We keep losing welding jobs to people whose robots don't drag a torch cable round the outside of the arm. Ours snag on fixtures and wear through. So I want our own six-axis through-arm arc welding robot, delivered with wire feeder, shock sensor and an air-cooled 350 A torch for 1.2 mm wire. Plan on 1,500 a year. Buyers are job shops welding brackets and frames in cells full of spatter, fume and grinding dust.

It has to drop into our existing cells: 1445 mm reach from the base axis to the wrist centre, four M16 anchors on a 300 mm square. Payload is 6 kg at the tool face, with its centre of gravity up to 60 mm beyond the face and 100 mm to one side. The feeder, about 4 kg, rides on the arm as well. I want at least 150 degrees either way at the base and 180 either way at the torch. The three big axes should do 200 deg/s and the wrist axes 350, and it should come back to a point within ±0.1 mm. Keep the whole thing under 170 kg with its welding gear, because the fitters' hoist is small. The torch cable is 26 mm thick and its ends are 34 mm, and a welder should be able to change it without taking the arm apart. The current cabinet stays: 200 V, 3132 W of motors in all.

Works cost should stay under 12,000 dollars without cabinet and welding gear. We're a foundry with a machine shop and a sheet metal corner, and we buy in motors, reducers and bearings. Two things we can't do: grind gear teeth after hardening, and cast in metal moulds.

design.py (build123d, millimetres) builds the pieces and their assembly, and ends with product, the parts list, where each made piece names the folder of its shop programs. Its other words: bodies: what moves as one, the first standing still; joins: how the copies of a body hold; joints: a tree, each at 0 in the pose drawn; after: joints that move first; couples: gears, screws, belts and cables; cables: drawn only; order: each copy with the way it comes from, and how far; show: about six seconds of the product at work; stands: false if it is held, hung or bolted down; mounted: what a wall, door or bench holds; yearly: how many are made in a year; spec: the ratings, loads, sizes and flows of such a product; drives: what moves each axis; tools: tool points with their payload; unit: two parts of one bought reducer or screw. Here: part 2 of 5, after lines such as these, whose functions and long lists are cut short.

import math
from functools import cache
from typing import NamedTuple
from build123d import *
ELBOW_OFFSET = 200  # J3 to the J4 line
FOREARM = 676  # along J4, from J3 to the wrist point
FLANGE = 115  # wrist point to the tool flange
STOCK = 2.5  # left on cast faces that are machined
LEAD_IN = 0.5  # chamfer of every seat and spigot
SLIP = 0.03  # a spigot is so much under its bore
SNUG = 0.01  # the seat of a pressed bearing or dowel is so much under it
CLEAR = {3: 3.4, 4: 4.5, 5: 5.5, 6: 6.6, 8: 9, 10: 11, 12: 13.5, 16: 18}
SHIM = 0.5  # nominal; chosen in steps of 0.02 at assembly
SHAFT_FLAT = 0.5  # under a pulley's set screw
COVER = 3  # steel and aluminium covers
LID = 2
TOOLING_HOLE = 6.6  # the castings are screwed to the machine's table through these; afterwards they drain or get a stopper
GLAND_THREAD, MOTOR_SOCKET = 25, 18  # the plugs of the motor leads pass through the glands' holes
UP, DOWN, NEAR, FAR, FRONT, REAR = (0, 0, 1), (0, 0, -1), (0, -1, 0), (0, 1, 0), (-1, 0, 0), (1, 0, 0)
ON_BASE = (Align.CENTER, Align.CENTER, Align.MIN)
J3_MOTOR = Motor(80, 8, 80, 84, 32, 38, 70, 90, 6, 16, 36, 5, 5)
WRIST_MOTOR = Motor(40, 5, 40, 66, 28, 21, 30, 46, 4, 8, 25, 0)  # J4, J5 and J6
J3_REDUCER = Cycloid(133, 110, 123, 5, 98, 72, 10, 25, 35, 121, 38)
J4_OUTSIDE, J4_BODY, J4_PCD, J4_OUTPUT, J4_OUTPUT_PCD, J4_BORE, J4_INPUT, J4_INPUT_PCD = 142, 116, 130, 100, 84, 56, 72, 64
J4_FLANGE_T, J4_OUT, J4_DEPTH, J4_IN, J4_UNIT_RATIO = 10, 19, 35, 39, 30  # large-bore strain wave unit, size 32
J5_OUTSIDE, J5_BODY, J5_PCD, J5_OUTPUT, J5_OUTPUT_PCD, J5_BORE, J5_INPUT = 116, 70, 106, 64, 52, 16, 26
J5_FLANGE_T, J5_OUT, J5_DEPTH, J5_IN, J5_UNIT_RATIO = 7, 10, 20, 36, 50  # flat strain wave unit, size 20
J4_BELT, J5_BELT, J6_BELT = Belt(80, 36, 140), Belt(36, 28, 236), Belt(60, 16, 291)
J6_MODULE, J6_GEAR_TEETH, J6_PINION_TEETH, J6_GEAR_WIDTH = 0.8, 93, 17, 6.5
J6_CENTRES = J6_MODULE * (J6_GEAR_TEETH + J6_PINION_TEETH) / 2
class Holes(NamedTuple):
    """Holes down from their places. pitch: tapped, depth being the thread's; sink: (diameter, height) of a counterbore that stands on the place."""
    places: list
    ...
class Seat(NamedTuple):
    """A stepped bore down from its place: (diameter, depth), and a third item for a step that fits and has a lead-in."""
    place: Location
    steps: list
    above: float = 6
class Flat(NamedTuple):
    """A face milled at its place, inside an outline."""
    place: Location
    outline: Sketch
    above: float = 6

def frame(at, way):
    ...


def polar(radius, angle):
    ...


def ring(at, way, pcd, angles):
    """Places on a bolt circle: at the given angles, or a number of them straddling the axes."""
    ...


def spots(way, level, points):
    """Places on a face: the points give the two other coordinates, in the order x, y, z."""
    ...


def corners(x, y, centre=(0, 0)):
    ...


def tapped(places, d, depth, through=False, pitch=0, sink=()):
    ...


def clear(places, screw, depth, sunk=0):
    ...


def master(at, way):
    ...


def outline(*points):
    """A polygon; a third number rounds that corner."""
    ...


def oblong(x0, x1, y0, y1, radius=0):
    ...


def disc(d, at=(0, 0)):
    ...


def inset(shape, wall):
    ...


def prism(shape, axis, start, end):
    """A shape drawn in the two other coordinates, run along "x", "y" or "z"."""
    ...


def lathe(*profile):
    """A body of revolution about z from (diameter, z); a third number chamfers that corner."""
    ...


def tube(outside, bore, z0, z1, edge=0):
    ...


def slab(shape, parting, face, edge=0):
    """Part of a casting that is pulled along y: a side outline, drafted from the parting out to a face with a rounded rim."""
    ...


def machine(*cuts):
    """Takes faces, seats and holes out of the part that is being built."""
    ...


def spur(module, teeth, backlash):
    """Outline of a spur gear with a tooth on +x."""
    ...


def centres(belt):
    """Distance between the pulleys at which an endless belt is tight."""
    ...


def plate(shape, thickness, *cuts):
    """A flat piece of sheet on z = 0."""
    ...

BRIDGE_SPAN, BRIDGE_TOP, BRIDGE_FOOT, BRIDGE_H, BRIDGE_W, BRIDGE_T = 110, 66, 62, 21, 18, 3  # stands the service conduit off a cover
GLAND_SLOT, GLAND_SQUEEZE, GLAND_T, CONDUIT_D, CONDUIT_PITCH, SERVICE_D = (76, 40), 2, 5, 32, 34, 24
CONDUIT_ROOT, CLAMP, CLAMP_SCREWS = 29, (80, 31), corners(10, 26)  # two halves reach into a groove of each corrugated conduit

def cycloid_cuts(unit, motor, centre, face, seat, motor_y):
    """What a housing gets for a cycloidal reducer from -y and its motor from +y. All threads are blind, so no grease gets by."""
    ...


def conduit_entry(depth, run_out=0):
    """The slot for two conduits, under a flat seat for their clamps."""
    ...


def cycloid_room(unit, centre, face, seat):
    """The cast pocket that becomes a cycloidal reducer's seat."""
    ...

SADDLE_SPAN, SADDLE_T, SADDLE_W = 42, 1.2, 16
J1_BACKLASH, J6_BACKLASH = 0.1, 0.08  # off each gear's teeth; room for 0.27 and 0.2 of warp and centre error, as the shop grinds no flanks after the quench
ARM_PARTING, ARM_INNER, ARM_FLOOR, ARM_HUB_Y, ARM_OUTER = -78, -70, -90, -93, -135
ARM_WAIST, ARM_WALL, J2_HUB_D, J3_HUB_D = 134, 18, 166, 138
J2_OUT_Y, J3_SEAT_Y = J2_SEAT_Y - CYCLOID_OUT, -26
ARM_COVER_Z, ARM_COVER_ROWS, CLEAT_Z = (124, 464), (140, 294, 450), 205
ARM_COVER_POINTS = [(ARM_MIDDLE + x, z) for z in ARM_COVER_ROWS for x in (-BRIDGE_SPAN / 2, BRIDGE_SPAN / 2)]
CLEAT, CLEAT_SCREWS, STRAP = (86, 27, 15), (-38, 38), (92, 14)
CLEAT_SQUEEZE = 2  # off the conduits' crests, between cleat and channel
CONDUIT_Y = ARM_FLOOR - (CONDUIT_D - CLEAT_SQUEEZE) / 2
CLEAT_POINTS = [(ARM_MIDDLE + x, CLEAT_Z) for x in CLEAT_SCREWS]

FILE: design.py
def make_arm_cover():
    (z0, z1), x0, x1 = ARM_COVER_Z, 6, ARM_WAIST - 6
    shape = outline((x0, z0, 4), (x0 + 16, z0, 4), (x0 + 30, z0 + 6, 8), (x1 - 30, z0 + 6, 8), (x1 - 16, z0, 4), (x1, z0, 4),
                    (x1, z1, 4), (x1 - 16, z1, 4), (x1 - 30, z1 - 4, 8), (x0 + 30, z1 - 4, 8), (x0 + 16, z1, 4), (x0, z1, 4))
    return plate(shape, LID, clear(spots(UP, LID, ARM_COVER_POINTS), 5, LID), clear(spots(UP, LID, CLEAT_POINTS), 4, LID))


def make_cleat_strap():
    return plate(oblong(-STRAP[0] / 2, STRAP[0] / 2, -STRAP[1] / 2, STRAP[1] / 2, 2), LID, clear(spots(UP, LID, [(x, 0) for x in CLEAT_SCREWS]), 4, LID))


CLEAT_HOLES = tapped(spots(NEAR, 0, [(x, CLEAT[2] / 2) for x in CLEAT_SCREWS]), 4, 14)


def make_conduit_cleat():  # presses both conduits into the channel
    with BuildPart() as cleat:
        with BuildSketch():
            add(oblong(-CLEAT[0] / 2, CLEAT[0] / 2, 0, CLEAT[1], 2))
            with Locations((0, CONDUIT_Y + CLEAT_SQUEEZE / 2 - ARM_OUTER)):
                SlotOverall(CONDUIT_PITCH + CONDUIT_D, CONDUIT_D, mode=Mode.SUBTRACT)
        extrude(amount=CLEAT[2])
        machine(CLEAT_HOLES)
    return cleat.part


BRIDGE_FEET = clear(spots(UP, BRIDGE_T, [(-BRIDGE_SPAN / 2, 0), (BRIDGE_SPAN / 2, 0)]), 5, BRIDGE_T)
BRIDGE_HOLES = tapped(spots(UP, BRIDGE_H, [(-SADDLE_SPAN / 2, 0), (SADDLE_SPAN / 2, 0)]), 3, BRIDGE_T, through=True)


def make_conduit_bridge():
    t, top = BRIDGE_T, BRIDGE_TOP / 2
    half = [(top, BRIDGE_H, 2 * t), (top, t, t), (BRIDGE_FOOT, t), (BRIDGE_FOOT, 0), (top - t, 0, 2 * t), (top - t, BRIDGE_H - t, t)]
    with BuildPart() as bridge:
        add(prism(outline(*half, *[(-p[0], *p[1:]) for p in half[::-1]]), "y", -BRIDGE_W / 2, BRIDGE_W / 2))
        machine(BRIDGE_FEET, BRIDGE_HOLES)
    return bridge.part


# ================================================================ elbow
PLATE, PLATE_T, PLATE_SLOT_Y = (42, 68), 4, 29  # motor plate of J4, J5 and J6
BELT_SLACK, BELT_TAKE_UP = 6, 2  # its slots: in, to lift the belt over a flange, and out
ELBOW_HUB_D, ELBOW_HUB_Y, J3_MOTOR_Y, NECK_Y = 148, -60, 14, (-57, 10)
BOX_FRONT, BOX_REAR, BOX_TOP, BOX_Y = -200, -98, 291, (-160, 84)
ENTRY = ((-94, 156), (-148, 104))  # the two conduits enter through this face
ELBOW_BOX = ((BOX_FRONT, BOX_TOP, 9), (-94, BOX_TOP, 9), (*ENTRY[0], 9), (*ENTRY[1], 16), (BOX_FRONT, 128, 36))
ELBOW_POINTS = [(-189, 280), (-105, 280), (-105, 190), (-149, 118), (-190, 162)]
NECK = ((-53, -51), (-200, 106, 8), (-180, 160), (-102, 160), (43, 60))
NECK_CHEEK, CHEEK_Y = ((-198, 106, 8), (-160, 66, 8), (-104, 100, 8), (-125, 140), (-180, 150)), -84
J3_PAD, J3_PAD_Y = ((-146, 53, 3), (-104, 60, 3), (-114, 96, 3), (-152, 80, 3)), -96  # meets the upper buffer
NECK_RELIEF, RELIEF_Y = ((-142, 28), (-81, -38), (-81, 28, 6)), -38
NOSE_D, J4_SEAT_X = 154, -219
POUCH_FRONT, POUCH_Y, POUCH_UNDER, J4_LEDGE_X = -192, 108, 60, -159  # holds the J4 motor
POUCH_TAIL, TAIL_Y = ((-170, POUCH_UNDER + 2, 8), (-34, POUCH_UNDER + 2, 14), (-34, 126, 14), (-96, 164), (-170, 164)), 90
TAIL_ROOM, TAIL_WALL_Y, J4_LEDGE_BACK = ((-170, 70), (-42, 70, 6), (-42, 121, 6), (-100, 156), (-170, 156)), 11, -142  # behind the motor's ledge it reaches to the neck's wall
POUCH_ROOM, POUCH_ROOM_X = ((70, 125), (99, 125, 4), (99, 144, 15), (70, 154)), (-183, -155)  # hollows the pouch's upper corner
J4_MOTOR_Y = 59
J4_MOTOR_Z = ELBOW_OFFSET - math.sqrt(centres(J4_BELT) ** 2 - J4_MOTOR_Y ** 2)
POUCH_POINTS = [(19.5, 70), (19.5, 118), (99.5, 118), (99.5, 88)]
ENTRY_ANGLE = math.degrees(math.atan2(ENTRY[0][1] - ENTRY[1][1], ENTRY[0][0] - ENTRY[1][0]))
ELBOW_SLOT = Pos(ENTRY[1][0], -116, ENTRY[1][1]) * Rot(0, -ENTRY_ANGLE, 0) * Pos(40, 0, 3.5) * Rot(180, 0, 90)
FEEDER_POINTS = [(71, 186), (71, 250)]
J3_GLAND_AT = (-126, 132)
J4_HATCH_Y, J4_HATCH_RIM = 96, ((-106, POUCH_UNDER + 2, 8), *POUCH_TAIL[1:3], (*POUCH_TAIL[3], 8), (-106, POUCH_TAIL[3][1], 4))  # over the J4 motor's plugs
J4_HATCH = ((-94, 77, 6), (-46, 77, 6), (-46, 116, 6), (-79, 136, 6), (-94, 136, 6))
J4_HATCH_POINTS = [(-99, 71), (-50, 71), (-54, 128), (-97, 153)]
EYE, EYE_BOSS = (-120, 0), (34, 260)  # for an M12 eye bolt, which comes out once the robot stands; it hangs level under it with J2 at +20 and J3 at -20
TORCH_CABLE_D, REAR_BUSH = 26, (44, 54, 38)
ELBOW_SADDLES = [((-152, 158), 25), ((-149, 240), -35)]  # where the service conduit lies on the cover, and its lean

J3_CUTS = cycloid_cuts(J3_REDUCER, J3_MOTOR, (0, 0, 0), ELBOW_HUB_Y, J3_SEAT_Y, J3_MOTOR_Y)
J3_CUTS[0] = Seat(frame((0, ELBOW_HUB_Y, 0), NEAR), [(ELBOW_HUB_D + 4, 0.01)])
J4_CASE_HOLES = tapped(ring((J4_SEAT_X, 0, ELBOW_OFFSET), FRONT, J4_PCD, 12), 5, 13)
ELBOW_HOLES = tapped(spots(NEAR, BOX_Y[0], ELBOW_POINTS), 5, 8.2)
POUCH_HOLES = tapped(spots(FRONT, POUCH_FRONT, POUCH_POINTS), 4, 8)
J4_PLATE_HOLES = tapped(spots(FRONT, J4_LEDGE_X, [(J4_MOTOR_Y + y, J4_MOTOR_Z) for y in (-PLATE_SLOT_Y, PLATE_SLOT_Y)]), 5, 10)
FEEDER_HOLES = tapped(spots(REAR, BOX_REAR, FEEDER_POINTS), 6, 14, through=True)
J3_GLAND = tapped(spots(FAR, TAIL_Y, [J3_GLAND_AT]), GLAND_THREAD, 8, True, 1.5)
J4_HATCH_HOLES = tapped(spots(FAR, J4_HATCH_Y, J4_HATCH_POINTS), 4, 8)
EYE_HOLE = tapped(spots(UP, BOX_TOP - 1.5, [EYE]), 12, 22, sink=(32, 3))
J3_INLET = tapped(spots(FAR, J3_MOTOR_Y, [(0, 48)]), 10, 15, True, 1)  # behind the reducer; the old grease leaves at the arm's hub
ELBOW_CLAMP_HOLES = tapped([ELBOW_SLOT * Pos(*p) for p in CLAMP_SCREWS], 4, 9, through=True)
ELBOW_MASTERS = (master((polar(ELBOW_HUB_D / 2 + 0.3, 45)[0], -8, polar(ELBOW_HUB_D / 2 + 0.3, 45)[1]), (1, 0, 1)),
                 master((J4_SEAT_X + 9, NOSE_D / 2, ELBOW_OFFSET), FAR))
ELBOW_DRAINS = Holes(spots(NEAR, NECK_Y[0], [(-116, 43), (-80, 46), (-24, 88)]), TOOLING_HOLE, NECK_Y[1] - NECK_Y[0])
ELBOW_CUTS = [
    *J3_CUTS,
    Flat(frame((0, BOX_Y[0], 0), NEAR), oblong(-220, -75, 85, 310, 11)),
    Seat(frame((J4_SEAT_X, 0, ELBOW_OFFSET), FRONT), [(NOSE_D + 6, 0.01)]),
    Seat(frame((J4_SEAT_X, 0, ELBOW_OFFSET), FRONT), [(J4_BODY, J4_DEPTH + 1, "H7")]),
    Flat(frame((POUCH_FRONT, 0, 0), FRONT), oblong(13, 125, -124, -45, 6.5)),
    Flat(frame((J4_LEDGE_X, J4_MOTOR_Y, J4_MOTOR_Z), FRONT), oblong(-35, 35, -23, 23, 6.5), 40),
    Flat(frame((BOX_REAR, 0, 0), REAR), oblong(-180, 104, 166, 310, 11)),
    Seat(frame((BOX_REAR, 0, ELBOW_OFFSET), REAR), [(REAR_BUSH[0], 15, "H8")]),
    Flat(frame((0, J4_HATCH_Y, 0), FAR), oblong(-125, -15, -185, -45, 11)),
    J4_CASE_HOLES, ELBOW_HOLES, POUCH_HOLES, J4_PLATE_HOLES, J4_HATCH_HOLES, EYE_HOLE, FEEDER_HOLES, J3_GLAND, ELBOW_DRAINS, J3_INLET, ELBOW_CLAMP_HOLES, *ELBOW_MASTERS,
]


@cache
def elbow_skin():
    with BuildPart() as elbow:
        add(prism(outline((0, POUCH_UNDER - 1), (POUCH_Y, POUCH_UNDER + 1, 24), (POUCH_Y, 150, 24), (0, 190)), "x", POUCH_FRONT - STOCK, -146))
        add([slab(outline(*ELBOW_BOX), 0, BOX_Y[0] - STOCK), slab(outline(*ELBOW_BOX), 0, BOX_Y[1], 6)])
        add([slab(outline(*NECK), 0, y, 4) for y in NECK_Y])
        add(slab(outline(*NECK_RELIEF), NECK_Y[0] - 1, RELIEF_Y, 3), mode=Mode.SUBTRACT)
        add([slab(disc(ELBOW_HUB_D + 1), 0, ELBOW_HUB_Y - STOCK), slab(disc(ELBOW_HUB_D + 1), 0, NECK_Y[1] + 1, 4)])
        add(slab(disc(J3_MOTOR.pcd + 24), 0, J3_MOTOR_Y + STOCK))
        add([slab(outline(*NECK_CHEEK), NECK_Y[0] + 6, CHEEK_Y, 5), slab(outline(*J3_PAD), NECK_Y[0] + 6, J3_PAD_Y, 2)])
        add([slab(outline(*POUCH_TAIL), 0, TAIL_Y, 6), slab(outline(*J4_HATCH_RIM), 0, J4_HATCH_Y + STOCK)])
        add(prism(disc(NOSE_D, (0, ELBOW_OFFSET)), "x", J4_SEAT_X - STOCK, BOX_FRONT + 14))
    return elbow.part


@cache
def elbow_room():
    """The core: gear box, neck, the J4 motor's pocket and the belt's way."""
    sharp = outline(*[p[:2] for p in ELBOW_BOX])
    with BuildPart() as room:
        add(prism(outline((-191, 282, 6), (-107, 282, 6), (-107, 159, 6), (-150, 117, 10), (-191, 136, 24)), "y", BOX_Y[0] + 12, BOX_Y[1] - 8))
        add(prism(inset(sharp, 17), "y", BOX_Y[0] - 30, -100))
        add(prism(disc(J4_PCD + 14, (0, ELBOW_OFFSET)), "x", BOX_FRONT, J4_SEAT_X + J4_DEPTH), mode=Mode.SUBTRACT)
        add(prism(oblong(50, 90, 170, 266), "x", BOX_REAR - 14, BOX_REAR), mode=Mode.SUBTRACT)
        add(prism(disc(EYE_BOSS[0], EYE), "z", EYE_BOSS[1], BOX_TOP), mode=Mode.SUBTRACT)
        add(prism(outline((-82, 0, 6), (-180, 104, 6), (-150, 150), (-108, 150), (-20, 90, 6), (-66, 58, 30)), "y", NECK_Y[0] + 9, NECK_Y[1] - 8))
        add(prism(inset(outline(*NECK_RELIEF), -9), "y", NECK_Y[0], RELIEF_Y + 9), mode=Mode.SUBTRACT)
        add(prism(outline(*TAIL_ROOM), "y", J4_MOTOR_Y - 23, J4_MOTOR_Y + 23))
        add(prism(outline((J4_LEDGE_BACK, TAIL_ROOM[0][1], 6), *TAIL_ROOM[1:-1], (J4_LEDGE_BACK, TAIL_ROOM[-1][1])), "y", TAIL_WALL_Y, J4_MOTOR_Y))
        add(prism(outline(*POUCH_ROOM), "x", *POUCH_ROOM_X))
        add(prism(outline(*J4_HATCH), "y", J4_MOTOR_Y, J4_HATCH_Y + 20))
        add(prism(oblong(J4_MOTOR_Y - 33, J4_MOTOR_Y + 33, J4_MOTOR_Z - 21, J4_MOTOR_Z + 21, 6), "x", POUCH_FRONT - 25, J4_LEDGE_X - STOCK))
        add(prism(outline((27, 90), (84, 90), (76, 150), (40, 190), (-20, 165)), "x", -183, -166))
        add(prism(disc(J4_BODY - 6, (0, ELBOW_OFFSET)), "x", J4_SEAT_X - 30, -170))
        add(ELBOW_SLOT * conduit_entry(20))
    return room.part


@cache
def elbow_casting():
    with BuildPart() as elbow:
        add(elbow_skin())
        add([elbow_room(), cycloid_room(J3_REDUCER, (0, 0, 0), ELBOW_HUB_Y, J3_SEAT_Y)], mode=Mode.SUBTRACT)
    return elbow.part


def make_elbow_housing():
    with BuildPart() as elbow:
        add(elbow_casting())
        machine(*ELBOW_CUTS)
    return elbow.part


ELBOW_SADDLE_HOLES = tapped([Pos(*at, COVER) * Rot(0, 0, lean) * Pos(x, 0) for at, lean in ELBOW_SADDLES for x in (-SADDLE_SPAN / 2, SADDLE_SPAN / 2)], 3, COVER, True)


def make_elbow_cover():
    return plate(inset(outline(*ELBOW_BOX), 4), COVER, clear(spots(UP, COVER, ELBOW_POINTS), 5, COVER), ELBOW_SADDLE_HOLES)


def make_j4_cover():
    return plate(outline((15, 63, 7), (105, 63, 24), (105, 123, 7), (15, 123, 7)), LID, clear(spots(UP, LID, POUCH_POINTS), 4, LID))


def make_j4_plug_cover():
    return plate(inset(outline(*[p[:2] + (max(p[2], 6),) for p in J4_HATCH_RIM]), 2.5), LID, clear(spots(UP, LID, J4_HATCH_POINTS), 4, LID))


PLATE_HOLES = tapped(ring((0, 0, PLATE_T), UP, WRIST_MOTOR.pcd, 4), 4, PLATE_T, through=True)


def make_motor_plate():
    with BuildPart() as carrier:
        with BuildSketch():
            RectangleRounded(*PLATE, 7)
            Circle(WRIST_MOTOR.pilot / 2 + 0.15, mode=Mode.SUBTRACT)
            with Locations(*[((BELT_SLACK - BELT_TAKE_UP) / 2, y) for y in (-PLATE_SLOT_Y, PLATE_SLOT_Y)]):
                SlotCenterToCenter(BELT_SLACK + BELT_TAKE_UP, CLEAR[5], mode=Mode.SUBTRACT)
        extrude(amount=PLATE_T)
        machine(PLATE_HOLES)
    return carrier.part


BUSH_NECK, BUSH_L, BUSH_BARB, BUSH_COLLAR_T, BUSH_SLIT = 10, 14, 0.8, 4, 6


def make_rear_bush():  # leads the torch cable into the elbow; it is slit, so that fingers close it, and snaps behind the wall
    seat, collar, bore = REAR_BUSH
    barb = seat + 2 * BUSH_BARB
    with BuildPart() as bush:
        add(lathe((bore, -BUSH_L, 1), (seat - 1, -BUSH_L), (barb, -BUSH_NECK - 1), (barb, -BUSH_NECK), (seat - SLIP, -BUSH_NECK), (seat - SLIP, 0),
                  (collar, 0), (collar, BUSH_COLLAR_T, 1), (bore, BUSH_COLLAR_T, 2)))
        add(prism(oblong(-BUSH_SLIT / 2, BUSH_SLIT / 2, 0, collar), "z", -BUSH_L, BUSH_COLLAR_T), mode=Mode.SUBTRACT)
    return bush.part


FEEDER_X, FEEDER_Y, FEEDER_Z = (75, 255), (-22, 14), (115, 240)
FEEDER_FEET = [(x, -4) for x in (105, 225)]
SHELF_T, SHELF_BEND = 8, 10  # plate, and the radius inside its bends
SHELF_Y, SHELF_X, SHELF_EDGE, SHELF_FLANGE, SHELF_SHIFT = 32, (60, 265), -32, (172, 264, 83), 24
SHELF_WEB = [(-40, SHELF_FLANGE[1]), (110, 152), (SHELF_X[1], 152)], [(10, FEEDER_Z[0] + SHELF_BEND), (-40, SHELF_FLANGE[0])]
SHELF_HOLES = clear(spots(REAR, BOX_REAR + SHELF_T, FEEDER_POINTS), 6, SHELF_T)


def make_feeder_bracket():
    t, r, (z0, z1, y1), top = SHELF_T, SHELF_BEND, SHELF_FLANGE, FEEDER_Z[0]
    x0, outer = BOX_REAR + t + r, SHELF_Y + t
    with BuildPart() as bracket:
        add(prism(outline((x0, z0), (x0, z1), *SHELF_WEB[0], (SHELF_X[1], top + r), *SHELF_WEB[1]), "y", SHELF_Y, outer))
        add(prism(outline((x0 + 1, SHELF_Y), (BOX_REAR, SHELF_Y, t + r), (BOX_REAR, y1), (BOX_REAR + t, y1), (BOX_REAR + t, outer, r), (x0 + 1, outer)), "z", z0, z1))
        add(prism(outline((outer, top + r + 1), (outer, top - t, t + r), (SHELF_EDGE, top - t), (SHELF_EDGE, top), (SHELF_Y, top, r), (SHELF_Y, top + r + 1)), "x", *SHELF_X))
        with BuildSketch(Plane.XY.offset(top - t)):
            with Locations(*FEEDER_FEET):
                SlotCenterToCenter(SHELF_SHIFT, CLEAR[8])  # the feeder shifts until the torch cable runs freely
        extrude(amount=t, mode=Mode.SUBTRACT)
        machine(SHELF_HOLES)
    return bracket.part


# ================================================================ forearm
J4_OUT_X = FOREARM + J4_SEAT_X - J4_OUT  # the J4 reducer's output face, from the wrist point
ROOT_T, ROOT_HALF, ROOT_SCREW, ROOT_BORE, ADAPTER_D, ADAPTER_T = 18, 66, 50, 64, 158, 12
MOUTH, MOUTH_BORE = ((114, 0), (70, 22)), 56  # the collar through which the torch cable leaves J4
ROOT_X = J4_OUT_X - ADAPTER_T
BEAM_INNER, BEAM_FLOOR, BEAM_OUTER, BEAM_RIM, TIP_D = -70, -79, -125, 12, 97
BEAM = (polar(TIP_D / 2, 108.35), (262, 138, 30), (ROOT_X + STOCK, 141, 16), (ROOT_X + STOCK, 36, 16), (345, 32, 60), (300, 24, 60), polar(TIP_D / 2, -76.15))
BEAM_POINTS = [(-40, -11), (94, 75), (239, 123), (418, 132), (418, 44), (281, 26), (132, -11)]
ROOF_UNDER, ROOF = 58, ((226, BEAM_INNER), (256, ROOT_HALF, 12), (ROOT_X + 10, ROOT_HALF), (ROOT_X + 10, BEAM_INNER))  # over the motors, in plan
LUMP, LUMP_Y = ((288, 40), (326, -26, 16), (ROOT_X + STOCK, -26, 14), (ROOT_X + STOCK, 60), (300, 60)), -113  # the harness turns up in here
LUMP_ROOM = ((292, 51), (331, -17, 8), (ROOT_X - 12, -17, 8), (ROOT_X - 12, 56, 8), (292, 56))  # follows its slanted front, for an even wall
MOTOR_Z, J5_LEDGE_Y, J6_LEDGE_Y, J5_BELT_Y, J6_BELT_Y = 92, -82, -92, -101.5, -111.5
J5_MOTOR_X, J6_MOTOR_X = [math.sqrt(centres(belt) ** 2 - MOTOR_Z ** 2) for belt in (J5_BELT, J6_BELT)]
LEDGES = [(J5_MOTOR_X, J5_LEDGE_Y), (J6_MOTOR_X, J6_LEDGE_Y)]
BEAM_ANGLE = 16
J5_ANGLES = [BEAM_ANGLE + side * a for a in (15, 105, 135, 165) for side in (1, -1)]
SLEEVE_D, SLEEVE_BORE, SLEEVE_L, SPIGOT_L = 54, 50, 94, 6
WRIST_GLAND_AT = (352, 4)
ROOF_HATCH, ROOF_HATCH_RIM, ROOF_HATCH_Z = (280, 402, -28, 36), 12, 134  # over the plugs of the J5 and J6 motors, its cover sunk in a cast recess of the roof
ROOF_HATCH_POINTS = [(x, y) for x in (276, 341, 406) for y in (-34, 42)]

ROOT_HOLES = clear(spots(REAR, ROOT_X, corners(ROOT_SCREW, ROOT_SCREW)), 8, ROOT_T)
J5_CASE_HOLES = clear(ring((0, BEAM_FLOOR + 1, 0), NEAR, J5_PCD, J5_ANGLES), 4, 11, sunk=24)
BEAM_HOLES = tapped(spots(NEAR, BEAM_OUTER, BEAM_POINTS), 4, 10)
LEDGE_HOLES = tapped([frame((x, y, MOTOR_Z + z), NEAR) for x, y in LEDGES for z in (-PLATE_SLOT_Y, PLATE_SLOT_Y)], 5, 10)
WRIST_GLAND = tapped(spots(FAR, BEAM_INNER, [WRIST_GLAND_AT]), GLAND_THREAD, BEAM_INNER - BEAM_FLOOR, True, 1.5)
J5_MASTER_WAY = (polar(1, BEAM_ANGLE + 150)[0], 0, polar(1, BEAM_ANGLE + 150)[1])  # between two of the reducer's screws

FOREARM_MASTERS = master((ROOT_X - ROOT_T / 2, ROOT_HALF, 0), FAR), master(Vector(J5_MASTER_WAY) * (J5_OUTSIDE / 2 - 0.1) + Vector(0, BEAM_INNER - 4.5, 0), J5_MASTER_WAY)
ROOF_HATCH_HOLES = tapped(spots(UP, ROOF_HATCH_Z, ROOF_HATCH_POINTS), 4, ROOF_HATCH_Z - MOTOR_Z - 36, through=True)
BEAM_DRAINS = Holes(spots(FAR, BEAM_INNER, [(110, 28), (225, 38), (300, 46)]), TOOLING_HOLE, BEAM_INNER - BEAM_FLOOR)


def roof_hatch(rim):
    """The opening over the wrist motors' plugs, grown by a rim."""
    x0, x1, y0, y1 = ROOF_HATCH
    return oblong(x0 - rim, x1 + rim, y0 - rim, y1 + rim, 6 + rim / 4)


FOREARM_CUTS = [
    Flat(frame((0, BEAM_OUTER, 0), NEAR), oblong(-70, 450, -70, 165, 11)),
    *[Flat(frame((x, y, MOTOR_Z), NEAR), oblong(-22 - BELT_SLACK, 26, -35, 35, 6.5), 50) for x, y in LEDGES],
    Seat(frame((0, BEAM_INNER, 0), FAR), [(J5_OUTSIDE + 6, 0.01)]),
    Seat(frame((0, BEAM_INNER, 0), FAR), [(J5_BODY, J5_DEPTH + 1, "H7")]),
    Flat(frame((ROOT_X, 0, 0), REAR), oblong(-145, 85, -85, 160, 11)),
    Seat(frame((ROOT_X, 0, 0), REAR), [(ROOT_BORE, 12, "H7")]),
    ROOT_HOLES, J5_CASE_HOLES, BEAM_HOLES, LEDGE_HOLES, ROOF_HATCH_HOLES, WRIST_GLAND, BEAM_DRAINS, *FOREARM_MASTERS,
]


def beam_outline():
    with BuildSketch() as shape:
        add([outline(*BEAM), disc(TIP_D)])
    return shape.sketch


@cache
def forearm_skin():
    with BuildPart() as roof:
        add(slab(outline((150, ROOF_UNDER), (150, 101), *BEAM[1:3], (ROOT_X + STOCK, ROOF_UNDER)), BEAM_INNER, ROOT_HALF, 7))
        add(prism(outline(*ROOF), "z", 0, 160), mode=Mode.INTERSECT)
    with BuildPart() as arm:
        add(slab(beam_outline(), BEAM_INNER, BEAM_OUTER - STOCK))
        add(frame((0, BEAM_INNER, 0), NEAR) * lathe((0, -STOCK), (J5_OUTSIDE - 0.2, -STOCK), (J5_OUTSIDE, 0), (J5_OUTSIDE - 0.5, 9), (TIP_D + 7, 9), (TIP_D - 4, 42), (0, 42)))
        add([slab(outline(*LUMP), BEAM_INNER, LUMP_Y, 10), roof.part])
        add(prism(outline((BEAM_INNER - 22, 0), (BEAM_INNER - 20, -40, 20), (BEAM_INNER, -ROOT_HALF - 1, 14), (ROOT_HALF, 2 - ROOT_HALF, 14), (ROOT_HALF, ROOF_UNDER + 12), (BEAM_INNER, ROOF_UNDER + 12)),
                  "x", ROOT_X - ROOT_T, ROOT_X + STOCK))
        add(frame((ROOT_X - ROOT_T, 0, 0), FRONT) * lathe((0, 0), *MOUTH, (0, MOUTH[1][1])))
        add(prism(outline((272, ROOF_UNDER + 10), (272, ROOF_UNDER), (ROOT_X - ROOT_T + 1, 22), (ROOT_X - ROOT_T + 1, ROOF_UNDER + 10)), "y", ROOT_HALF - 8, ROOT_HALF))
        add(prism(outline((345, -20), (ROOT_X - ROOT_T + 1, -58), (ROOT_X - ROOT_T + 1, -20)), "y", BEAM_INNER - 10, BEAM_INNER))
    return arm.part


@cache
def forearm_room():
    """The core: belt room, motor room, and the harness's way between them."""
    with BuildPart() as room:
        add(prism(outline((238, BEAM_INNER + 9, 3), (264, ROOT_HALF - 9, 3), (280, ROOT_HALF - 9), (280, BEAM_INNER + 9)), "z", MOTOR_Z - 22.5, 140))
        add(prism(outline((170, ROOF_UNDER), (170, 97), (262, 126), (290, 126), (290, ROOF_UNDER)), "y", BEAM_INNER, ROOT_HALF), mode=Mode.INTERSECT)
        add(prism(inset(beam_outline(), BEAM_RIM), "y", BEAM_OUTER - 25, BEAM_FLOOR))
        add(prism(outline(*LUMP_ROOM), "y", LUMP_Y + 8, BEAM_FLOOR))
        add(prism(disc(J5_BODY + 18), "y", BEAM_INNER - J5_DEPTH, BEAM_INNER), mode=Mode.SUBTRACT)
        for x, y in LEDGES:
            add(prism(oblong(x - 22, x + 22, MOTOR_Z - 36, MOTOR_Z + 45), "y", y - STOCK, BEAM_INNER), mode=Mode.SUBTRACT)
        add(prism(oblong(J5_MOTOR_X - 21 - BELT_SLACK, ROOT_X - 12, MOTOR_Z - 22.5, MOTOR_Z + 23, 3), "y", BEAM_OUTER, BEAM_INNER + 8))
        add(prism(oblong(J5_MOTOR_X - 21 - BELT_SLACK, ROOT_X - 12, MOTOR_Z - 22.5, MOTOR_Z + 36, 3), "y", BEAM_INNER + 6, ROOT_HALF - 9))
        add([prism(roof_hatch(rim), "z", floor, ROOF_HATCH_Z + 20) for rim, floor in ((0, MOTOR_Z), (ROOF_HATCH_RIM, ROOF_HATCH_Z))])
        add(prism(disc(J5_BODY - 6), "y", BEAM_OUTER, BEAM_INNER + 20))
    return room.part


@cache
def forearm_casting():
    with BuildPart() as arm:
        add(forearm_skin())
        add([forearm_room(), prism(disc(MOUTH_BORE), "x", ROOT_X - ROOT_T - MOUTH[1][1], ROOT_X + STOCK)], mode=Mode.SUBTRACT)
    return arm.part


def make_forearm():
    with BuildPart() as arm:
        add(forearm_casting())
        machine(*FOREARM_CUTS)
    return arm.part


def make_forearm_cover():
    return plate(inset(beam_outline(), 1.2), COVER, clear(spots(UP, COVER, BEAM_POINTS), 4, COVER))


def make_wrist_plug_cover():
    return plate(roof_hatch(ROOF_HATCH_RIM - 1), LID, clear(spots(UP, LID, ROOF_HATCH_POINTS), 4, LID))


ADAPTER_HOLES = clear(ring((0, 0, ADAPTER_T - 5.5), UP, J4_OUTPUT_PCD, 8), 5, ADAPTER_T - 5.5, sunk=6)
ADAPTER_THREADS = tapped(spots(UP, ADAPTER_T, corners(ROOT_SCREW, ROOT_SCREW)), 8, ADAPTER_T + 2, through=True)


def make_j4_flange():
    top = ADAPTER_T + SPIGOT_L
    with BuildPart() as flange:
        add(lathe((SLEEVE_D, 0), (J4_OUTPUT, 0), (J4_OUTPUT, -2, LEAD_IN), (ADAPTER_D, -2, 1), (ADAPTER_D, ADAPTER_T, 1), (ROOT_BORE - SLIP, ADAPTER_T),
                  (ROOT_BORE - SLIP, top, LEAD_IN), (SLEEVE_D, top, LEAD_IN)))
        machine(ADAPTER_HOLES, ADAPTER_THREADS)
    return flange.part


def make_j4_sleeve():  # lines the spinning bore of J4
    return lathe((SLEEVE_BORE, -SLEEVE_L, LEAD_IN), (SLEEVE_D - 0.4, -SLEEVE_L, LEAD_IN), (SLEEVE_D - 0.4, -19), (SLEEVE_D + 0.08, -18), (SLEEVE_D + 0.08, 0),
                 (ROOT_BORE - 2, 0), (ROOT_BORE - 2, 4, LEAD_IN), (SLEEVE_BORE, 4, 2))


# ================================================================ wrist
J5_OUT_Y = BEAM_INNER + J5_OUT
BARREL_D, BARREL_Y, BARREL_ROOM, BARREL_FLOOR = (104, 86), (J5_OUT_Y - 1.5, -26), 62, -54
HEAD_D, HEAD_TOP, HEAD_SPLIT, HEAD_UNDER, HEAD_PCD, HEAD_SEAT = 112, -46, -72, -100, 101, 5
CAP_D, CAP_T, CAP_PCD, CAP_PILOT = 84, 5, 74, 64
J6_BEARING, J6_BEARING_Z, J6_NIP = (60, 90, 13), -83, 0.15  # each ring stands so much proud of its seats, so that the screws clamp it
J6_LOWER_SEAL, J6_UPPER_SEAL, J6_GEAR_ROOM_Z = (70, 85, 8), (45, 55, 5), -58.5
J6_SEAL_Z, J6_SCREW_ROOM = -54.5, 68
J6_GEAR_Z, J6_GEAR_PCD, J6_GEAR_TURN = J6_BEARING_Z + J6_BEARING[2], 53, Rot(0, 0, -90)
LINE_UP, LINE_UP_D = polar(32.5, 45), 2.5  # a service pin keeps the scissor gear wound, tooth on tooth, and is drawn out through a port once it is in mesh
BEARING_688, BEARING_686 = (8, 16, 5), (6, 13, 5)
UPPER_688_Z = -27
FLANGE_D, FLANGE_BORE, FLANGE_SPIGOT, FLANGE_PCD, FLANGE_ANGLES, FLANGE_BACK, FLANGE_TOP = 84, 38, 50, 68, (60, 120, 240, 300), -102, -48
FILLER_Z = 51  # grease filler on top of the barrel
WRIST_PLATE, WRIST_PLATE_Z, WRIST_PLATE_SPAN = (70, 11, 1), -65, 56  # on the flat side, under the barrel

J5_OUTPUT_HOLES = clear(ring((0, BARREL_FLOOR, 0), FAR, J5_OUTPUT_PCD, (22.5, 157.5, 202.5, 247.5, 292.5, 337.5)), 4, 10)
CAP_HOLES = tapped(ring((0, BARREL_Y[1], 0), FAR, CAP_PCD, 4), 4, 10)
HEAD_HOLES = tapped(ring((0, 0, HEAD_SPLIT), DOWN, HEAD_PCD, 4), 4, 13)
FILLER_HOLE = tapped([frame((0, -J6_CENTRES, FILLER_Z), UP)], 18, FILLER_Z - BARREL_ROOM / 2 + 2, True, 1.5)
WRIST_VENT = tapped([frame((0, HEAD_D / 2 - 0.3, HEAD_SPLIT + 8), FAR)], 10, 16, True, 1)  # open while grease goes in
LINE_UP_PORT = tapped(spots(UP, HEAD_TOP, [LINE_UP]), 4, HEAD_TOP - J6_SEAL_Z + 2)
WRIST_MASTER = master(Vector(J5_MASTER_WAY) * (BARREL_D[0] / 2 - 1.6) + Vector(0, BARREL_Y[0] + 5.5, 0), J5_MASTER_WAY)
WRIST_PLATE_POINTS = [(x, 0) for x in (-WRIST_PLATE_SPAN / 2, WRIST_PLATE_SPAN / 2)]
WRIST_PLATE_HOLES = tapped(spots(NEAR, BARREL_Y[0], [(x, WRIST_PLATE_Z) for x, _ in WRIST_PLATE_POINTS]), 3, 6)
WRIST_CUTS = [
    Flat(frame((0, BARREL_Y[0], 0), NEAR), oblong(-72, 72, -88, 76, 11)),
    Seat(frame((0, BARREL_Y[0], 0), NEAR), [(J5_OUTPUT, 1.5, "H7"), (38, 8)]),
    Flat(frame((0, 0, HEAD_SPLIT), DOWN), oblong(-72, 72, -72, 78, 11)),
    Seat(frame((0, 0, HEAD_SPLIT), DOWN), [(J6_BEARING[1], J6_GEAR_Z - HEAD_SPLIT, "H7"), (80, J6_GEAR_ROOM_Z - HEAD_SPLIT),
                                           (J6_SCREW_ROOM, J6_SEAL_Z - HEAD_SPLIT), (J6_UPPER_SEAL[1], J6_SEAL_Z + J6_UPPER_SEAL[2] - HEAD_SPLIT, "H8"),
                                           (J6_UPPER_SEAL[0] + 2, HEAD_TOP + 1 - HEAD_SPLIT)]),
    Seat(frame((0, -J6_CENTRES, HEAD_SPLIT), DOWN), [(19, J6_GEAR_ROOM_Z - HEAD_SPLIT), (BEARING_688[1] - SNUG, J6_GEAR_ROOM_Z + BEARING_688[2] - HEAD_SPLIT, "N7")]),
    Holes([frame((0, -J6_CENTRES, J6_GEAR_ROOM_Z), DOWN)], 13, UPPER_688_Z + 5 - J6_GEAR_ROOM_Z),
    Holes([frame((0, -J6_CENTRES, UPPER_688_Z), UP)], 13, 1, sink=(BEARING_688[1] - SNUG, 6), reamed=True),
    Seat(frame((0, BARREL_Y[1], 0), FAR), [(BARREL_D[1] + 3, 0.01)]),
    Seat(frame((0, BARREL_Y[1], 0), FAR), [(CAP_PILOT, 3, "H7")]),
    J5_OUTPUT_HOLES, CAP_HOLES, HEAD_HOLES, FILLER_HOLE, WRIST_VENT, LINE_UP_PORT, WRIST_MASTER, WRIST_PLATE_HOLES,
]


def head_outline(face):
    r = HEAD_D / 2
    with BuildSketch() as shape:
        add([disc(HEAD_D), outline((-r, 0), (-r, face + 14, 8), (12 - r, face, 8), (r - 12, face, 8), (r, face + 14, 8), (r, 0))])
    return shape.sketch


@cache
def wrist_casting():  # investment cast, as the shop has no gravity dies
    back, end = BARREL_Y[0] - 1, BARREL_Y[1] + 1
    with BuildPart() as wrist:
        add(prism(head_outline(back), "z", HEAD_SPLIT - 1, HEAD_TOP))
        fillet(wrist.faces().sort_by(Axis.Z)[-1].edges(), 3)
        add(prism(outline((-40, HEAD_TOP - 6), (40, HEAD_TOP - 6), (30, -20), (-30, -20)), "y", back, BARREL_Y[1] - 1))
        add(prism(oblong(-14, 14, 34, FILLER_Z, 2), "y", back, BARREL_Y[1] - 4))
        add(frame((0, back, 0), FAR) * lathe((0, 0), (BARREL_D[0], 0), (BARREL_D[1], end - back, 1.5), (0, end - back)))
        add(prism(disc(BARREL_ROOM), "y", BARREL_FLOOR, end), mode=Mode.SUBTRACT)
        add(prism(oblong(-13, 13, -42, UPPER_688_Z + BEARING_688[2], 2), "y", BARREL_FLOOR - 1, BARREL_Y[1] - 4))  # boss of the pinion's bearings
    return wrist.part


def make_wrist_housing():
    with BuildPart() as wrist:
        add(wrist_casting())
        machine(*WRIST_CUTS)
    return wrist.part


def make_wrist_plate():
    length, width, t = WRIST_PLATE
    return plate(oblong(-length / 2, length / 2, -width / 2, width / 2, 2), t, clear(spots(UP, t, WRIST_PLATE_POINTS), 3, t))


HEAD_T, HEAD_EDGE = HEAD_SPLIT - J6_NIP - HEAD_UNDER, 1
HEAD_MASTER = master((0, HEAD_D / 2, 10), FAR)
HEAD_BORES = clear(ring((0, 0, HEAD_SEAT), DOWN, HEAD_PCD, 4), 4, HEAD_T - HEAD_SEAT, sunk=HEAD_SEAT + 1)
HEAD_CUTS = [Seat(frame((0, 0, HEAD_T), UP), [(J6_BEARING[1], HEAD_SPLIT - J6_NIP - J6_BEARING_Z, "H7"), (81, HEAD_T + 1)]),
             Seat(frame((0, 0, 0), DOWN), [(J6_LOWER_SEAL[1], J6_LOWER_SEAL[2], "H8")]), HEAD_BORES, HEAD_MASTER]


def make_wrist_head():
    with BuildPart() as head:
        extrude(head_outline(BARREL_Y[0]), amount=HEAD_T)
        chamfer(head.faces().sort_by(Axis.Z)[0].edges(), HEAD_EDGE)
        machine(*HEAD_CUTS)
    return head.part


CAP_BORES = clear(ring((0, 0, CAP_T), UP, CAP_PCD, 4), 4, CAP_T)


def make_wrist_cap():
    seat = BEARING_686[2] - 2
    with BuildPart() as cap:
        add(lathe((0, seat + 0.5), (10, seat + 0.5), (10, seat), (BEARING_686[1] - SNUG, seat), (BEARING_686[1] - SNUG, -2, 0.3), (CAP_PILOT - SLIP, -2, LEAD_IN),
                  (CAP_PILOT - SLIP, 0), (CAP_D, 0), (CAP_D, CAP_T, 1.5), (0, CAP_T)))
        machine(CAP_BORES)
    return cap.part


FLANGE_HOLES = tapped(ring((0, 0, -FLANGE), DOWN, FLANGE_PCD, FLANGE_ANGLES), 5, 9)
FLANGE_DOWEL = Holes(ring((0, 0, -FLANGE), DOWN, FLANGE_PCD, [180]), 5 - SNUG, 8, through=False, reamed=True)
J6_GEAR_THREADS = tapped(ring((0, 0, J6_GEAR_Z - J6_NIP), UP, J6_GEAR_PCD, 8), 3, 9)
FLANGE_MASTER = master((0, FLANGE_D / 2, (FLANGE_BACK - FLANGE) / 2), FAR)


def make_hollow_flange():
    bore, seal, neck = J6_BEARING[0], J6_LOWER_SEAL[0], J6_UPPER_SEAL[0] - SLIP
    with BuildPart() as flange:
        add(lathe((FLANGE_BORE, -FLANGE - 3, 1), (FLANGE_SPIGOT - SLIP, -FLANGE - 3, LEAD_IN), (FLANGE_SPIGOT - SLIP, -FLANGE), (FLANGE_D, -FLANGE, LEAD_IN),
                  (FLANGE_D, FLANGE_BACK, LEAD_IN), (seal, FLANGE_BACK), (seal, J6_BEARING_Z, 1), (bore, J6_BEARING_Z), (bore, J6_GEAR_Z - J6_NIP, LEAD_IN),
                  (neck, J6_GEAR_Z - J6_NIP), (neck, FLANGE_TOP, LEAD_IN), (FLANGE_BORE, FLANGE_TOP, 1)))
        machine(FLANGE_HOLES, FLANGE_DOWEL, J6_GEAR_THREADS, FLANGE_MASTER)
    return flange.part


# J6's last gear is split: four springs turn a loose ring of teeth against the fixed ones with 1.6 N m, so the pinion is held by both flanks
J6_GEAR_HUB, J6_TEETH_Z, SCISSOR_T, SCISSOR_BORE, RETAINER_D, RETAINER_T = 68, 1, 3.2, 59, 66, 1
SCISSOR_Z = J6_TEETH_Z + J6_GEAR_WIDTH
J6_GEAR_L = SCISSOR_Z + SCISSOR_T + 0.1
SCISSOR_SPRING, SCISSOR_FITTED, SCISSOR_FREE, SCISSOR_PIN, SCISSOR_R, NOTCH_L = (3, 0.5), 7.5, 10, (3, 8), 31.5, 11.5
NOTCH_R = SCISSOR_R + SCISSOR_SPRING[0] / 2 + 0.25
NOTCHES = [Rot(0, 0, a) for a in range(0, 360, 90)]
J6_GEAR_HOLES = clear(ring((0, 0, J6_GEAR_L), UP, J6_GEAR_PCD, 8), 3, J6_GEAR_L)
J6_PLAY = math.degrees(2 * J6_BACKLASH / (J6_MODULE / 2))  # degrees times teeth
SCISSOR_TURN = Rot(0, 0, J6_PLAY / J6_GEAR_TEETH)  # in mesh, the ring has taken that play up
SCISSOR_PIN_HOLES = Holes([SCISSOR_TURN * at * Pos(SCISSOR_R, NOTCH_L / 2 - SCISSOR_FITTED - SCISSOR_PIN[0] / 2, SCISSOR_Z) for at in NOTCHES], SCISSOR_PIN[0], SCISSOR_Z)
GEAR_LINE_UP = Holes([J6_GEAR_TURN.inverse() * Pos(*LINE_UP, SCISSOR_Z)], LINE_UP_D, 4, through=False)
RING_LINE_UP = Holes([J6_GEAR_TURN.inverse() * Pos(*LINE_UP, SCISSOR_T)], LINE_UP_D, SCISSOR_T)
TOOTH_CHAMFER = 0.6  # on the ends that slide into mesh


def make_j6_gear():  # its hub clamps the crossed roller bearing's inner ring
    with BuildPart() as gear:
        extrude(Plane.XY.offset(J6_TEETH_Z) * spur(J6_MODULE, J6_GEAR_TEETH, J6_BACKLASH), amount=J6_GEAR_WIDTH)
        Cylinder(J6_GEAR_HUB / 2, SCISSOR_Z, align=ON_BASE)
        add(tube(SCISSOR_BORE - SLIP, 0, 1, J6_GEAR_L, 0.3))
        machine(Seat(frame((0, 0, 0), DOWN), [(J6_UPPER_SEAL[0], J6_GEAR_L + 1, "H7")]), J6_GEAR_HOLES, SCISSOR_PIN_HOLES, GEAR_LINE_UP)
    return gear.part


def tooth_chamfer(teeth):
    """What is turned off the tips at the end of a gear that stands on z = 0."""
    tip, c = J6_MODULE * (teeth + 2), TOOTH_CHAMFER
    return lathe((tip - 4 * c, -c), (tip + 2 * c, -c), (tip + 2 * c, 2 * c))


def make_j6_scissor_gear():
    with BuildPart() as gear:
        extrude(spur(J6_MODULE, J6_GEAR_TEETH, J6_BACKLASH), amount=SCISSOR_T)
        add(frame((0, 0, SCISSOR_T), DOWN) * tooth_chamfer(J6_GEAR_TEETH), mode=Mode.SUBTRACT)
        Hole(SCISSOR_BORE / 2)
        machine(RING_LINE_UP)
        add([at * prism(oblong(0, NOTCH_R, -NOTCH_L / 2, NOTCH_L / 2), "z", 0, SCISSOR_T) for at in NOTCHES], mode=Mode.SUBTRACT)
    return gear.part


def make_scissor_spring():
    outside, wire = SCISSOR_SPRING
    return tube(outside, outside - 2 * wire, 0, SCISSOR_FITTED)


def make_j6_retainer():
    return plate(disc(RETAINER_D) - disc(LINE_UP_D + 1.5, tuple(RING_LINE_UP.places[0].position)[:2]), RETAINER_T,
                 Holes([Pos(0, 0, RETAINER_T)], J6_UPPER_SEAL[0] + 0.4, RETAINER_T), clear(ring((0, 0, RETAINER_T), UP, J6_GEAR_PCD, 8), 3, RETAINER_T))


PINION_Z, PINION_TOP, PINION_WIDTH = J6_GEAR_Z + 0.8, -10, 10.2
WHEEL_Z = UPPER_688_Z + BEARING_688[2] + SHIM
WHEEL_SHIMS = WHEEL_Z - SHIM, PINION_Z + PINION_WIDTH  # on the inner rings: the upper one lifts wheel and shaft to set the mesh, the lower one takes up the end play
PIN_RISE = 3.5  # from a bevel gear's back to its spring pin
PINION_PIN = Holes([frame((4, 0, WHEEL_Z + PIN_RISE - PINION_Z), REAR)], 2.5, 8)


def make_j6_pinion():
    with BuildPart() as pinion:
        extrude(spur(J6_MODULE, J6_PINION_TEETH, J6_BACKLASH), amount=PINION_WIDTH)
        add(tooth_chamfer(J6_PINION_TEETH), mode=Mode.SUBTRACT)
        add(tube(BEARING_688[0], 0, 1, PINION_TOP - PINION_Z, LEAD_IN))
        machine(PINION_PIN)
    return pinion.part


SHAFT_END, SHAFT_688, SHAFT_STEP, SHAFT_TIP = -122, -103, -66, BARREL_Y[1] + 3
SHAFT_SEAL, SHAFT_SEAL_Y = (10, 16, 4), -96  # keeps the wrist's grease off the belts
CIRCLIP_GROOVE, CIRCLIP_T = (16.8, 1.1), 1  # DIN 472; the circlip takes the bevel pinion's thrust, through a shim that sets its mesh
SHAFT_TAIL, PIN_SEAT, PIN_SEAT_L, HUB_SINK = 6, 8, 6.5, 8  # the shaft is thicker where the bevel pinion's pin crosses it, in a counterbore of the hub
PIN_SEAT_END = SHAFT_STEP + PIN_SEAT_L
SHAFT_NECK = [(PIN_SEAT, SHAFT_STEP), (PIN_SEAT, PIN_SEAT_END), (SHAFT_TAIL, PIN_SEAT_END + (PIN_SEAT - SHAFT_TAIL) / 2)]
SHAFT_PIN = Holes([frame((0, PIN_SEAT / 2, SHAFT_STEP + PIN_RISE), FAR)], 2, PIN_SEAT)
SHAFT_FLAT_L = 9


def j6_shaft_blank():
    collar = SHAFT_688 + BEARING_688[2]
    return lathe((0, SHAFT_END), (8, SHAFT_END, LEAD_IN), (8, collar), (SHAFT_SEAL[0], collar, 0.3), (SHAFT_SEAL[0], SHAFT_STEP), *SHAFT_NECK, (SHAFT_TAIL, SHAFT_TIP, LEAD_IN), (0, SHAFT_TIP))


def make_j6_shaft():  # runs through the centre of J5
    with BuildPart() as shaft:
        add(j6_shaft_blank())
        add(prism(oblong(-4, 4, 4 - SHAFT_FLAT, 5), "z", SHAFT_END, SHAFT_END + SHAFT_FLAT_L), mode=Mode.SUBTRACT)
        machine(SHAFT_PIN)
    return shaft.part


# ================================================================ torch
RING_D, RING_T, BRACKET_HALF, BRACKET_X = 88, 9, 22, (56, 70)
BRACKET = ((27, -FLANGE - 4), (27, -FLANGE - RING_T), (BRACKET_X[0] - 1, -162, 20), (BRACKET_X[0] - 1, -238, 4), (BRACKET_X[1], -238, 10), (BRACKET_X[1], -148, 25), (41, -FLANGE - 4))
PAD_X, PAD_Z, INSULATOR = 36, -204, (44, 52)
SENSOR_D, SENSOR_TOP, SENSOR_UNDER, SENSOR_CAP, SENSOR_FLOOR, SENSOR_BORE = 52, -176, -228, 6, -222, 40
HOLDER_D, HOLDER_TOP, HOLDER_UNDER, NECK_SEAT = 38, -262, -327, -297
NECK_D, NECK_BEND, NECK_RADIUS, NECK_ANGLE = 18, -349, 100, 45
CONDUCTOR, JACKET_BORE, NECK_SLEEVE, LINER = (12, 8), 16.4, 0.5, (4, 2)  # from outside: a dead jacket, a glass-fibre sleeve, the copper conductor, the gas, the wire's liner
# the shop bends one tube at a time, so the conductor ends 20 past its bend: sleeved, it has 3.4 of play in the jacket and needs 2.4 to swing in
NECK_END, NECK_SWING = 20, (NECK_RADIUS + 15, NECK_BEND + 6)  # the jacket swings on about this point
PLUG_SOCKET, PLUG_BORE, NECK_RING, PLUG_RING, PLUG_GROOVE, KEY, KEY_Z, KEY_R = 12, 8, 14, -305, (14.8, 2.65), (3, 6), -311, 12
NUT_AF, NUT_L, NECK_WASHER, WASHER_SPIGOT, WASHER_BORE = 30, 13, (27, 2), 3, 13.5
JACKET_TOP = HOLDER_UNDER - NECK_WASHER[1]
SOLDER_GAP, CONDUCTOR_HOLE = 0.1, CONDUCTOR[0] + 0.2
# along the neck, from the end of its bend
SLEEVE_END, NOZZLE_HOLDER_START, JACKET_END, GAS_HOLE_Z, INSULATOR_END, NOZZLE_START, TIP_START, GUARD_END, NOZZLE_END, WIRE_TIP = 15, 35, 44, 55, 66, 78, 98, 102, 140, 157
NOZZLE_HOLDER_D, NOZZLE_D, NOZZLE_BORE, NOZZLE_THREAD, TIP_HOLDER_D, TIP_HOLDER_THREAD, TIP_THREAD, FLATS = 27, 20, 17, 22, 10, 8, 8, (8, 80, 88)
TORCH_INSULATOR_D, INSULATOR_FLOOR, GUARD_FLANGE = NOZZLE_THREAD - 1, JACKET_END + 3, 2
TORCH = Pos(NECK_RADIUS, 0, NECK_BEND) * Rot(0, -NECK_ANGLE, 0) * Pos(-NECK_RADIUS, 0, 0) * Rot(180, 0, 0)  # z runs out along the nozzle

RING_HOLES = clear(ring((0, 0, -FLANGE), UP, FLANGE_PCD, FLANGE_ANGLES), 5, RING_T)
RING_DOWEL = Holes(ring((0, 0, -FLANGE), UP, FLANGE_PCD, [180]), 5, RING_T, reamed=True)
RING_PRY_HOLE = Holes([Pos(0, 0, -FLANGE - RING_T / 2) * Rot(0, 0, 220) * frame((RING_D / 2, 0, 0), REAR)], 4, 4, through=False)
OUTER_POINTS, INNER_POINTS = corners(13, 5.5, (0, PAD_Z)), corners(11, 18, (0, PAD_Z))
DOWEL, DOWEL_POINTS = (4, 12), [(0, PAD_Z - 18), (0, PAD_Z + 18)]  # two in each face of the insulator hold the tool point; laminate parts their ends
INSERT = (8, 1, 10)  # the bracket's screws go into steel inserts with this thread and length
WEB_DOWELS, SENSOR_DOWELS = [Holes(spots(way, x, DOWEL_POINTS), DOWEL[0], DOWEL[1] / 2 + 1, through=False, reamed=True) for way, x in ((FRONT, BRACKET_X[0]), (REAR, PAD_X))]
WEB_T = 8  # under the screws' heads
WEB_HOLES = clear(spots(REAR, BRACKET_X[0] + WEB_T, OUTER_POINTS), 5, WEB_T + 2, sunk=7)
BRACKET_CUTS = [Flat(frame((0, 0, -FLANGE), UP), oblong(-60, 60, -60, 60, 11)), Seat(frame((0, 0, -FLANGE), UP), [(FLANGE_SPIGOT, RING_T + 1, "H7")]),
                Flat(frame((BRACKET_X[0], 0, PAD_Z), FRONT), oblong(-36, 36, -30, 50, 6.5), 4), RING_HOLES, RING_DOWEL, WEB_HOLES, WEB_DOWELS, RING_PRY_HOLE]


@cache
def bracket_casting():
    with BuildPart() as bracket:
        add(prism(outline(*BRACKET), "y", -BRACKET_HALF, BRACKET_HALF))
        fillet(bracket.faces().filter_by(Axis.Y).edges().filter_by(lambda e: e.center().Z < -FLANGE - RING_T), 3)
        add(tube(RING_D, 0, -FLANGE - RING_T, -FLANGE + 1, 1))
    return bracket.part


def make_torch_bracket():
    with BuildPart() as bracket:
        add(bracket_casting())
        machine(*BRACKET_CUTS)
    return bracket.part


INSULATOR_T = BRACKET_X[0] - PAD_X
INSULATOR_CUTS = [tapped(spots(UP, INSULATOR_T, [(y, z - PAD_Z) for y, z in OUTER_POINTS]), INSERT[0], INSERT[2] + 1.5, pitch=INSERT[1]),
                  clear(spots(UP, 8, [(y, z - PAD_Z) for y, z in INNER_POINTS]), 5, 8, sunk=INSULATOR_T - 7),
                  *[Holes(spots(way, level, [(y, z - PAD_Z) for y, z in DOWEL_POINTS]), DOWEL[0] - 3 * SNUG, DOWEL[1] / 2, through=False, reamed=True) for way, level in ((UP, INSULATOR_T), (DOWN, 0))]]


def make_sensor_insulator():  # keeps the welding current out of the wrist's bearings
    return plate(oblong(-INSULATOR[0] / 2, INSULATOR[0] / 2, -INSULATOR[1] / 2, INSULATOR[1] / 2, 3), INSULATOR_T, *INSULATOR_CUTS)


def neck_tube(outside, bore, top, end):
    """A tube along the neck: straight down from top, round the bend, and on to end."""
    with BuildPart() as neck:
        with BuildLine() as path:
            Line((0, 0, top), (0, 0, NECK_BEND))
            TangentArc((0, 0, NECK_BEND), TORCH.position, tangent=DOWN)
            Line(TORCH.position, (TORCH * Pos(0, 0, end)).position)
        with BuildSketch(Plane.XY.offset(top)):
            Circle(outside / 2)
            Circle(bore / 2, mode=Mode.SUBTRACT)
        sweep(path=path.wire())
    return neck.part


NECK_TOP = HOLDER_UNDER + PLUG_SOCKET
NECK_THREAD = tapped([TORCH * Pos(0, 0, NECK_END)], TIP_HOLDER_D, TIP_HOLDER_THREAD + 1, pitch=1)


def make_torch_neck():  # the conductor
    with BuildPart() as neck:
        add(neck_tube(*CONDUCTOR, NECK_TOP, NECK_END))
        machine(NECK_THREAD)
    return neck.part


def make_neck_jacket():
    return neck_tube(NECK_D, JACKET_BORE, JACKET_TOP, JACKET_END)


KEY_HOLE = Holes([frame((-NECK_D / 2, 0, KEY_Z), FRONT)], KEY[0] - SNUG, KEY[1] - KEY_R + NECK_D / 2, through=False, reamed=True)


def make_neck_plug():  # passes the current in the sensor's slit clamp; its pin clocks the neck, and its O-ring holds the gas
    shank, socket, (floor, width) = NECK_D - 0.02, CONDUCTOR[0] + SOLDER_GAP, PLUG_GROOVE
    with BuildPart() as plug:
        add(lathe((socket, HOLDER_UNDER, 0.3), (shank, HOLDER_UNDER), (shank, PLUG_RING), (floor, PLUG_RING), (floor, PLUG_RING + width), (shank, PLUG_RING + width),
                  (shank, NECK_SEAT, 1), (PLUG_BORE, NECK_SEAT), (PLUG_BORE, NECK_TOP), (socket, NECK_TOP)))
        machine(KEY_HOLE)
    return plug.part


def make_neck_washer():  # parts the dead jacket and its hexagon from the live clamp, and centres the jacket
    (outside, thick), bore, spigot = NECK_WASHER, WASHER_BORE, JACKET_BORE - 0.2
    return lathe((bore, -WASHER_SPIGOT), (spigot, -WASHER_SPIGOT, 0.8), (spigot, 0), (outside, 0), (outside, thick), (bore, thick))


def make_neck_nut():
    with BuildPart() as nut:
        with BuildSketch():
            RegularPolygon(NUT_AF / 2, 6, major_radius=False)
        extrude(amount=NUT_L)
        machine(Seat(frame((0, 0, NUT_L), UP), [(NECK_D + SOLDER_GAP, NUT_L + 1, "braze")]))
    return nut.part


HOLDER_RINGS, HOLDER_RING = (NOZZLE_HOLDER_START + 5, NOZZLE_HOLDER_START + 11), (0.6, 2)


def make_nozzle_holder():
    d, (deep, wide), socket = NOZZLE_HOLDER_D, HOLDER_RING, NECK_D + SOLDER_GAP
    rings = [p for z in HOLDER_RINGS for p in ((d, z), (d - deep, z), (d - deep, z + wide), (d, z + wide))]
    return lathe((socket, NOZZLE_HOLDER_START), (d, NOZZLE_HOLDER_START, 1), *rings, (d, NOZZLE_START - 5), (d - 2, NOZZLE_START), (NOZZLE_THREAD, NOZZLE_START),
                 (NOZZLE_THREAD, INSULATOR_END), (TORCH_INSULATOR_D, INSULATOR_END), (TORCH_INSULATOR_D, JACKET_END), (socket, JACKET_END))


def make_torch_insulator():  # centres the conductor's end in the jacket, and leads the gas on
    outside, spigot, bore = TORCH_INSULATOR_D - 0.1, JACKET_BORE - 0.2, CONDUCTOR_HOLE
    return lathe((bore, SLEEVE_END), (spigot, SLEEVE_END, LEAD_IN), (spigot, JACKET_END), (outside, JACKET_END, 0.3), (outside, INSULATOR_END), (NECK_D, INSULATOR_END),
                 (NECK_D, INSULATOR_FLOOR), (bore, INSULATOR_FLOOR))


TIP_HOLDER_START, TIP_HOLDER_BORE, RELIEF = NECK_END - TIP_HOLDER_THREAD, LINER[0] + 0.2, (1.6, 2)
TIP_HOLDER_COLLAR, GAS_BORE, GAS_BORE_END = (16, 3), 6.5, GAS_HOLE_Z + 3  # the collar draws insulator, jacket and washer up against the plug
GAS_HOLES = Holes([Rot(0, 0, a) * frame((CONDUCTOR[0] / 2, 0, GAS_HOLE_Z), REAR) for a in range(45, 360, 90)], 2.5, 4)


def tip_holder_blank():
    d, body, (collar, thick), (deep, wide), socket = TIP_HOLDER_D, CONDUCTOR[0], TIP_HOLDER_COLLAR, RELIEF, TIP_START - TIP_THREAD - 1
    return lathe((GAS_BORE, TIP_HOLDER_START + 1), (GAS_BORE + 1.15, TIP_HOLDER_START), (d, TIP_HOLDER_START, 0.7), (d, NECK_END - wide), (d - deep, NECK_END - wide),
                 (d - deep, NECK_END), (body, NECK_END, 0.3), (body, INSULATOR_FLOOR), (collar, INSULATOR_FLOOR), (collar, INSULATOR_FLOOR + thick), (body, INSULATOR_FLOOR + thick),
                 (body, GAS_BORE_END + 1), (d, GAS_BORE_END + 2), (d, TIP_START, LEAD_IN), (6, TIP_START), (6, socket), (5, socket), (5, socket - 2),
                 (TIP_HOLDER_BORE, socket - 2.25), (TIP_HOLDER_BORE, GAS_BORE_END + 0.7), (GAS_BORE, GAS_BORE_END))


def make_tip_holder():  # a cone leads the liner in; the flats take a spanner when the nozzle is off
    across, start, end = FLATS
    with BuildPart() as holder:
        add(tip_holder_blank())
        add([prism(oblong(-TIP_HOLDER_D, TIP_HOLDER_D, y, y + across), "z", start, end) for y in (across / 2, -1.5 * across)], mode=Mode.SUBTRACT)
        machine(GAS_HOLES)
    return holder.part


NOZZLE_BACK, NOZZLE_COLLAR = INSULATOR_END + GUARD_FLANGE, (24, 2)
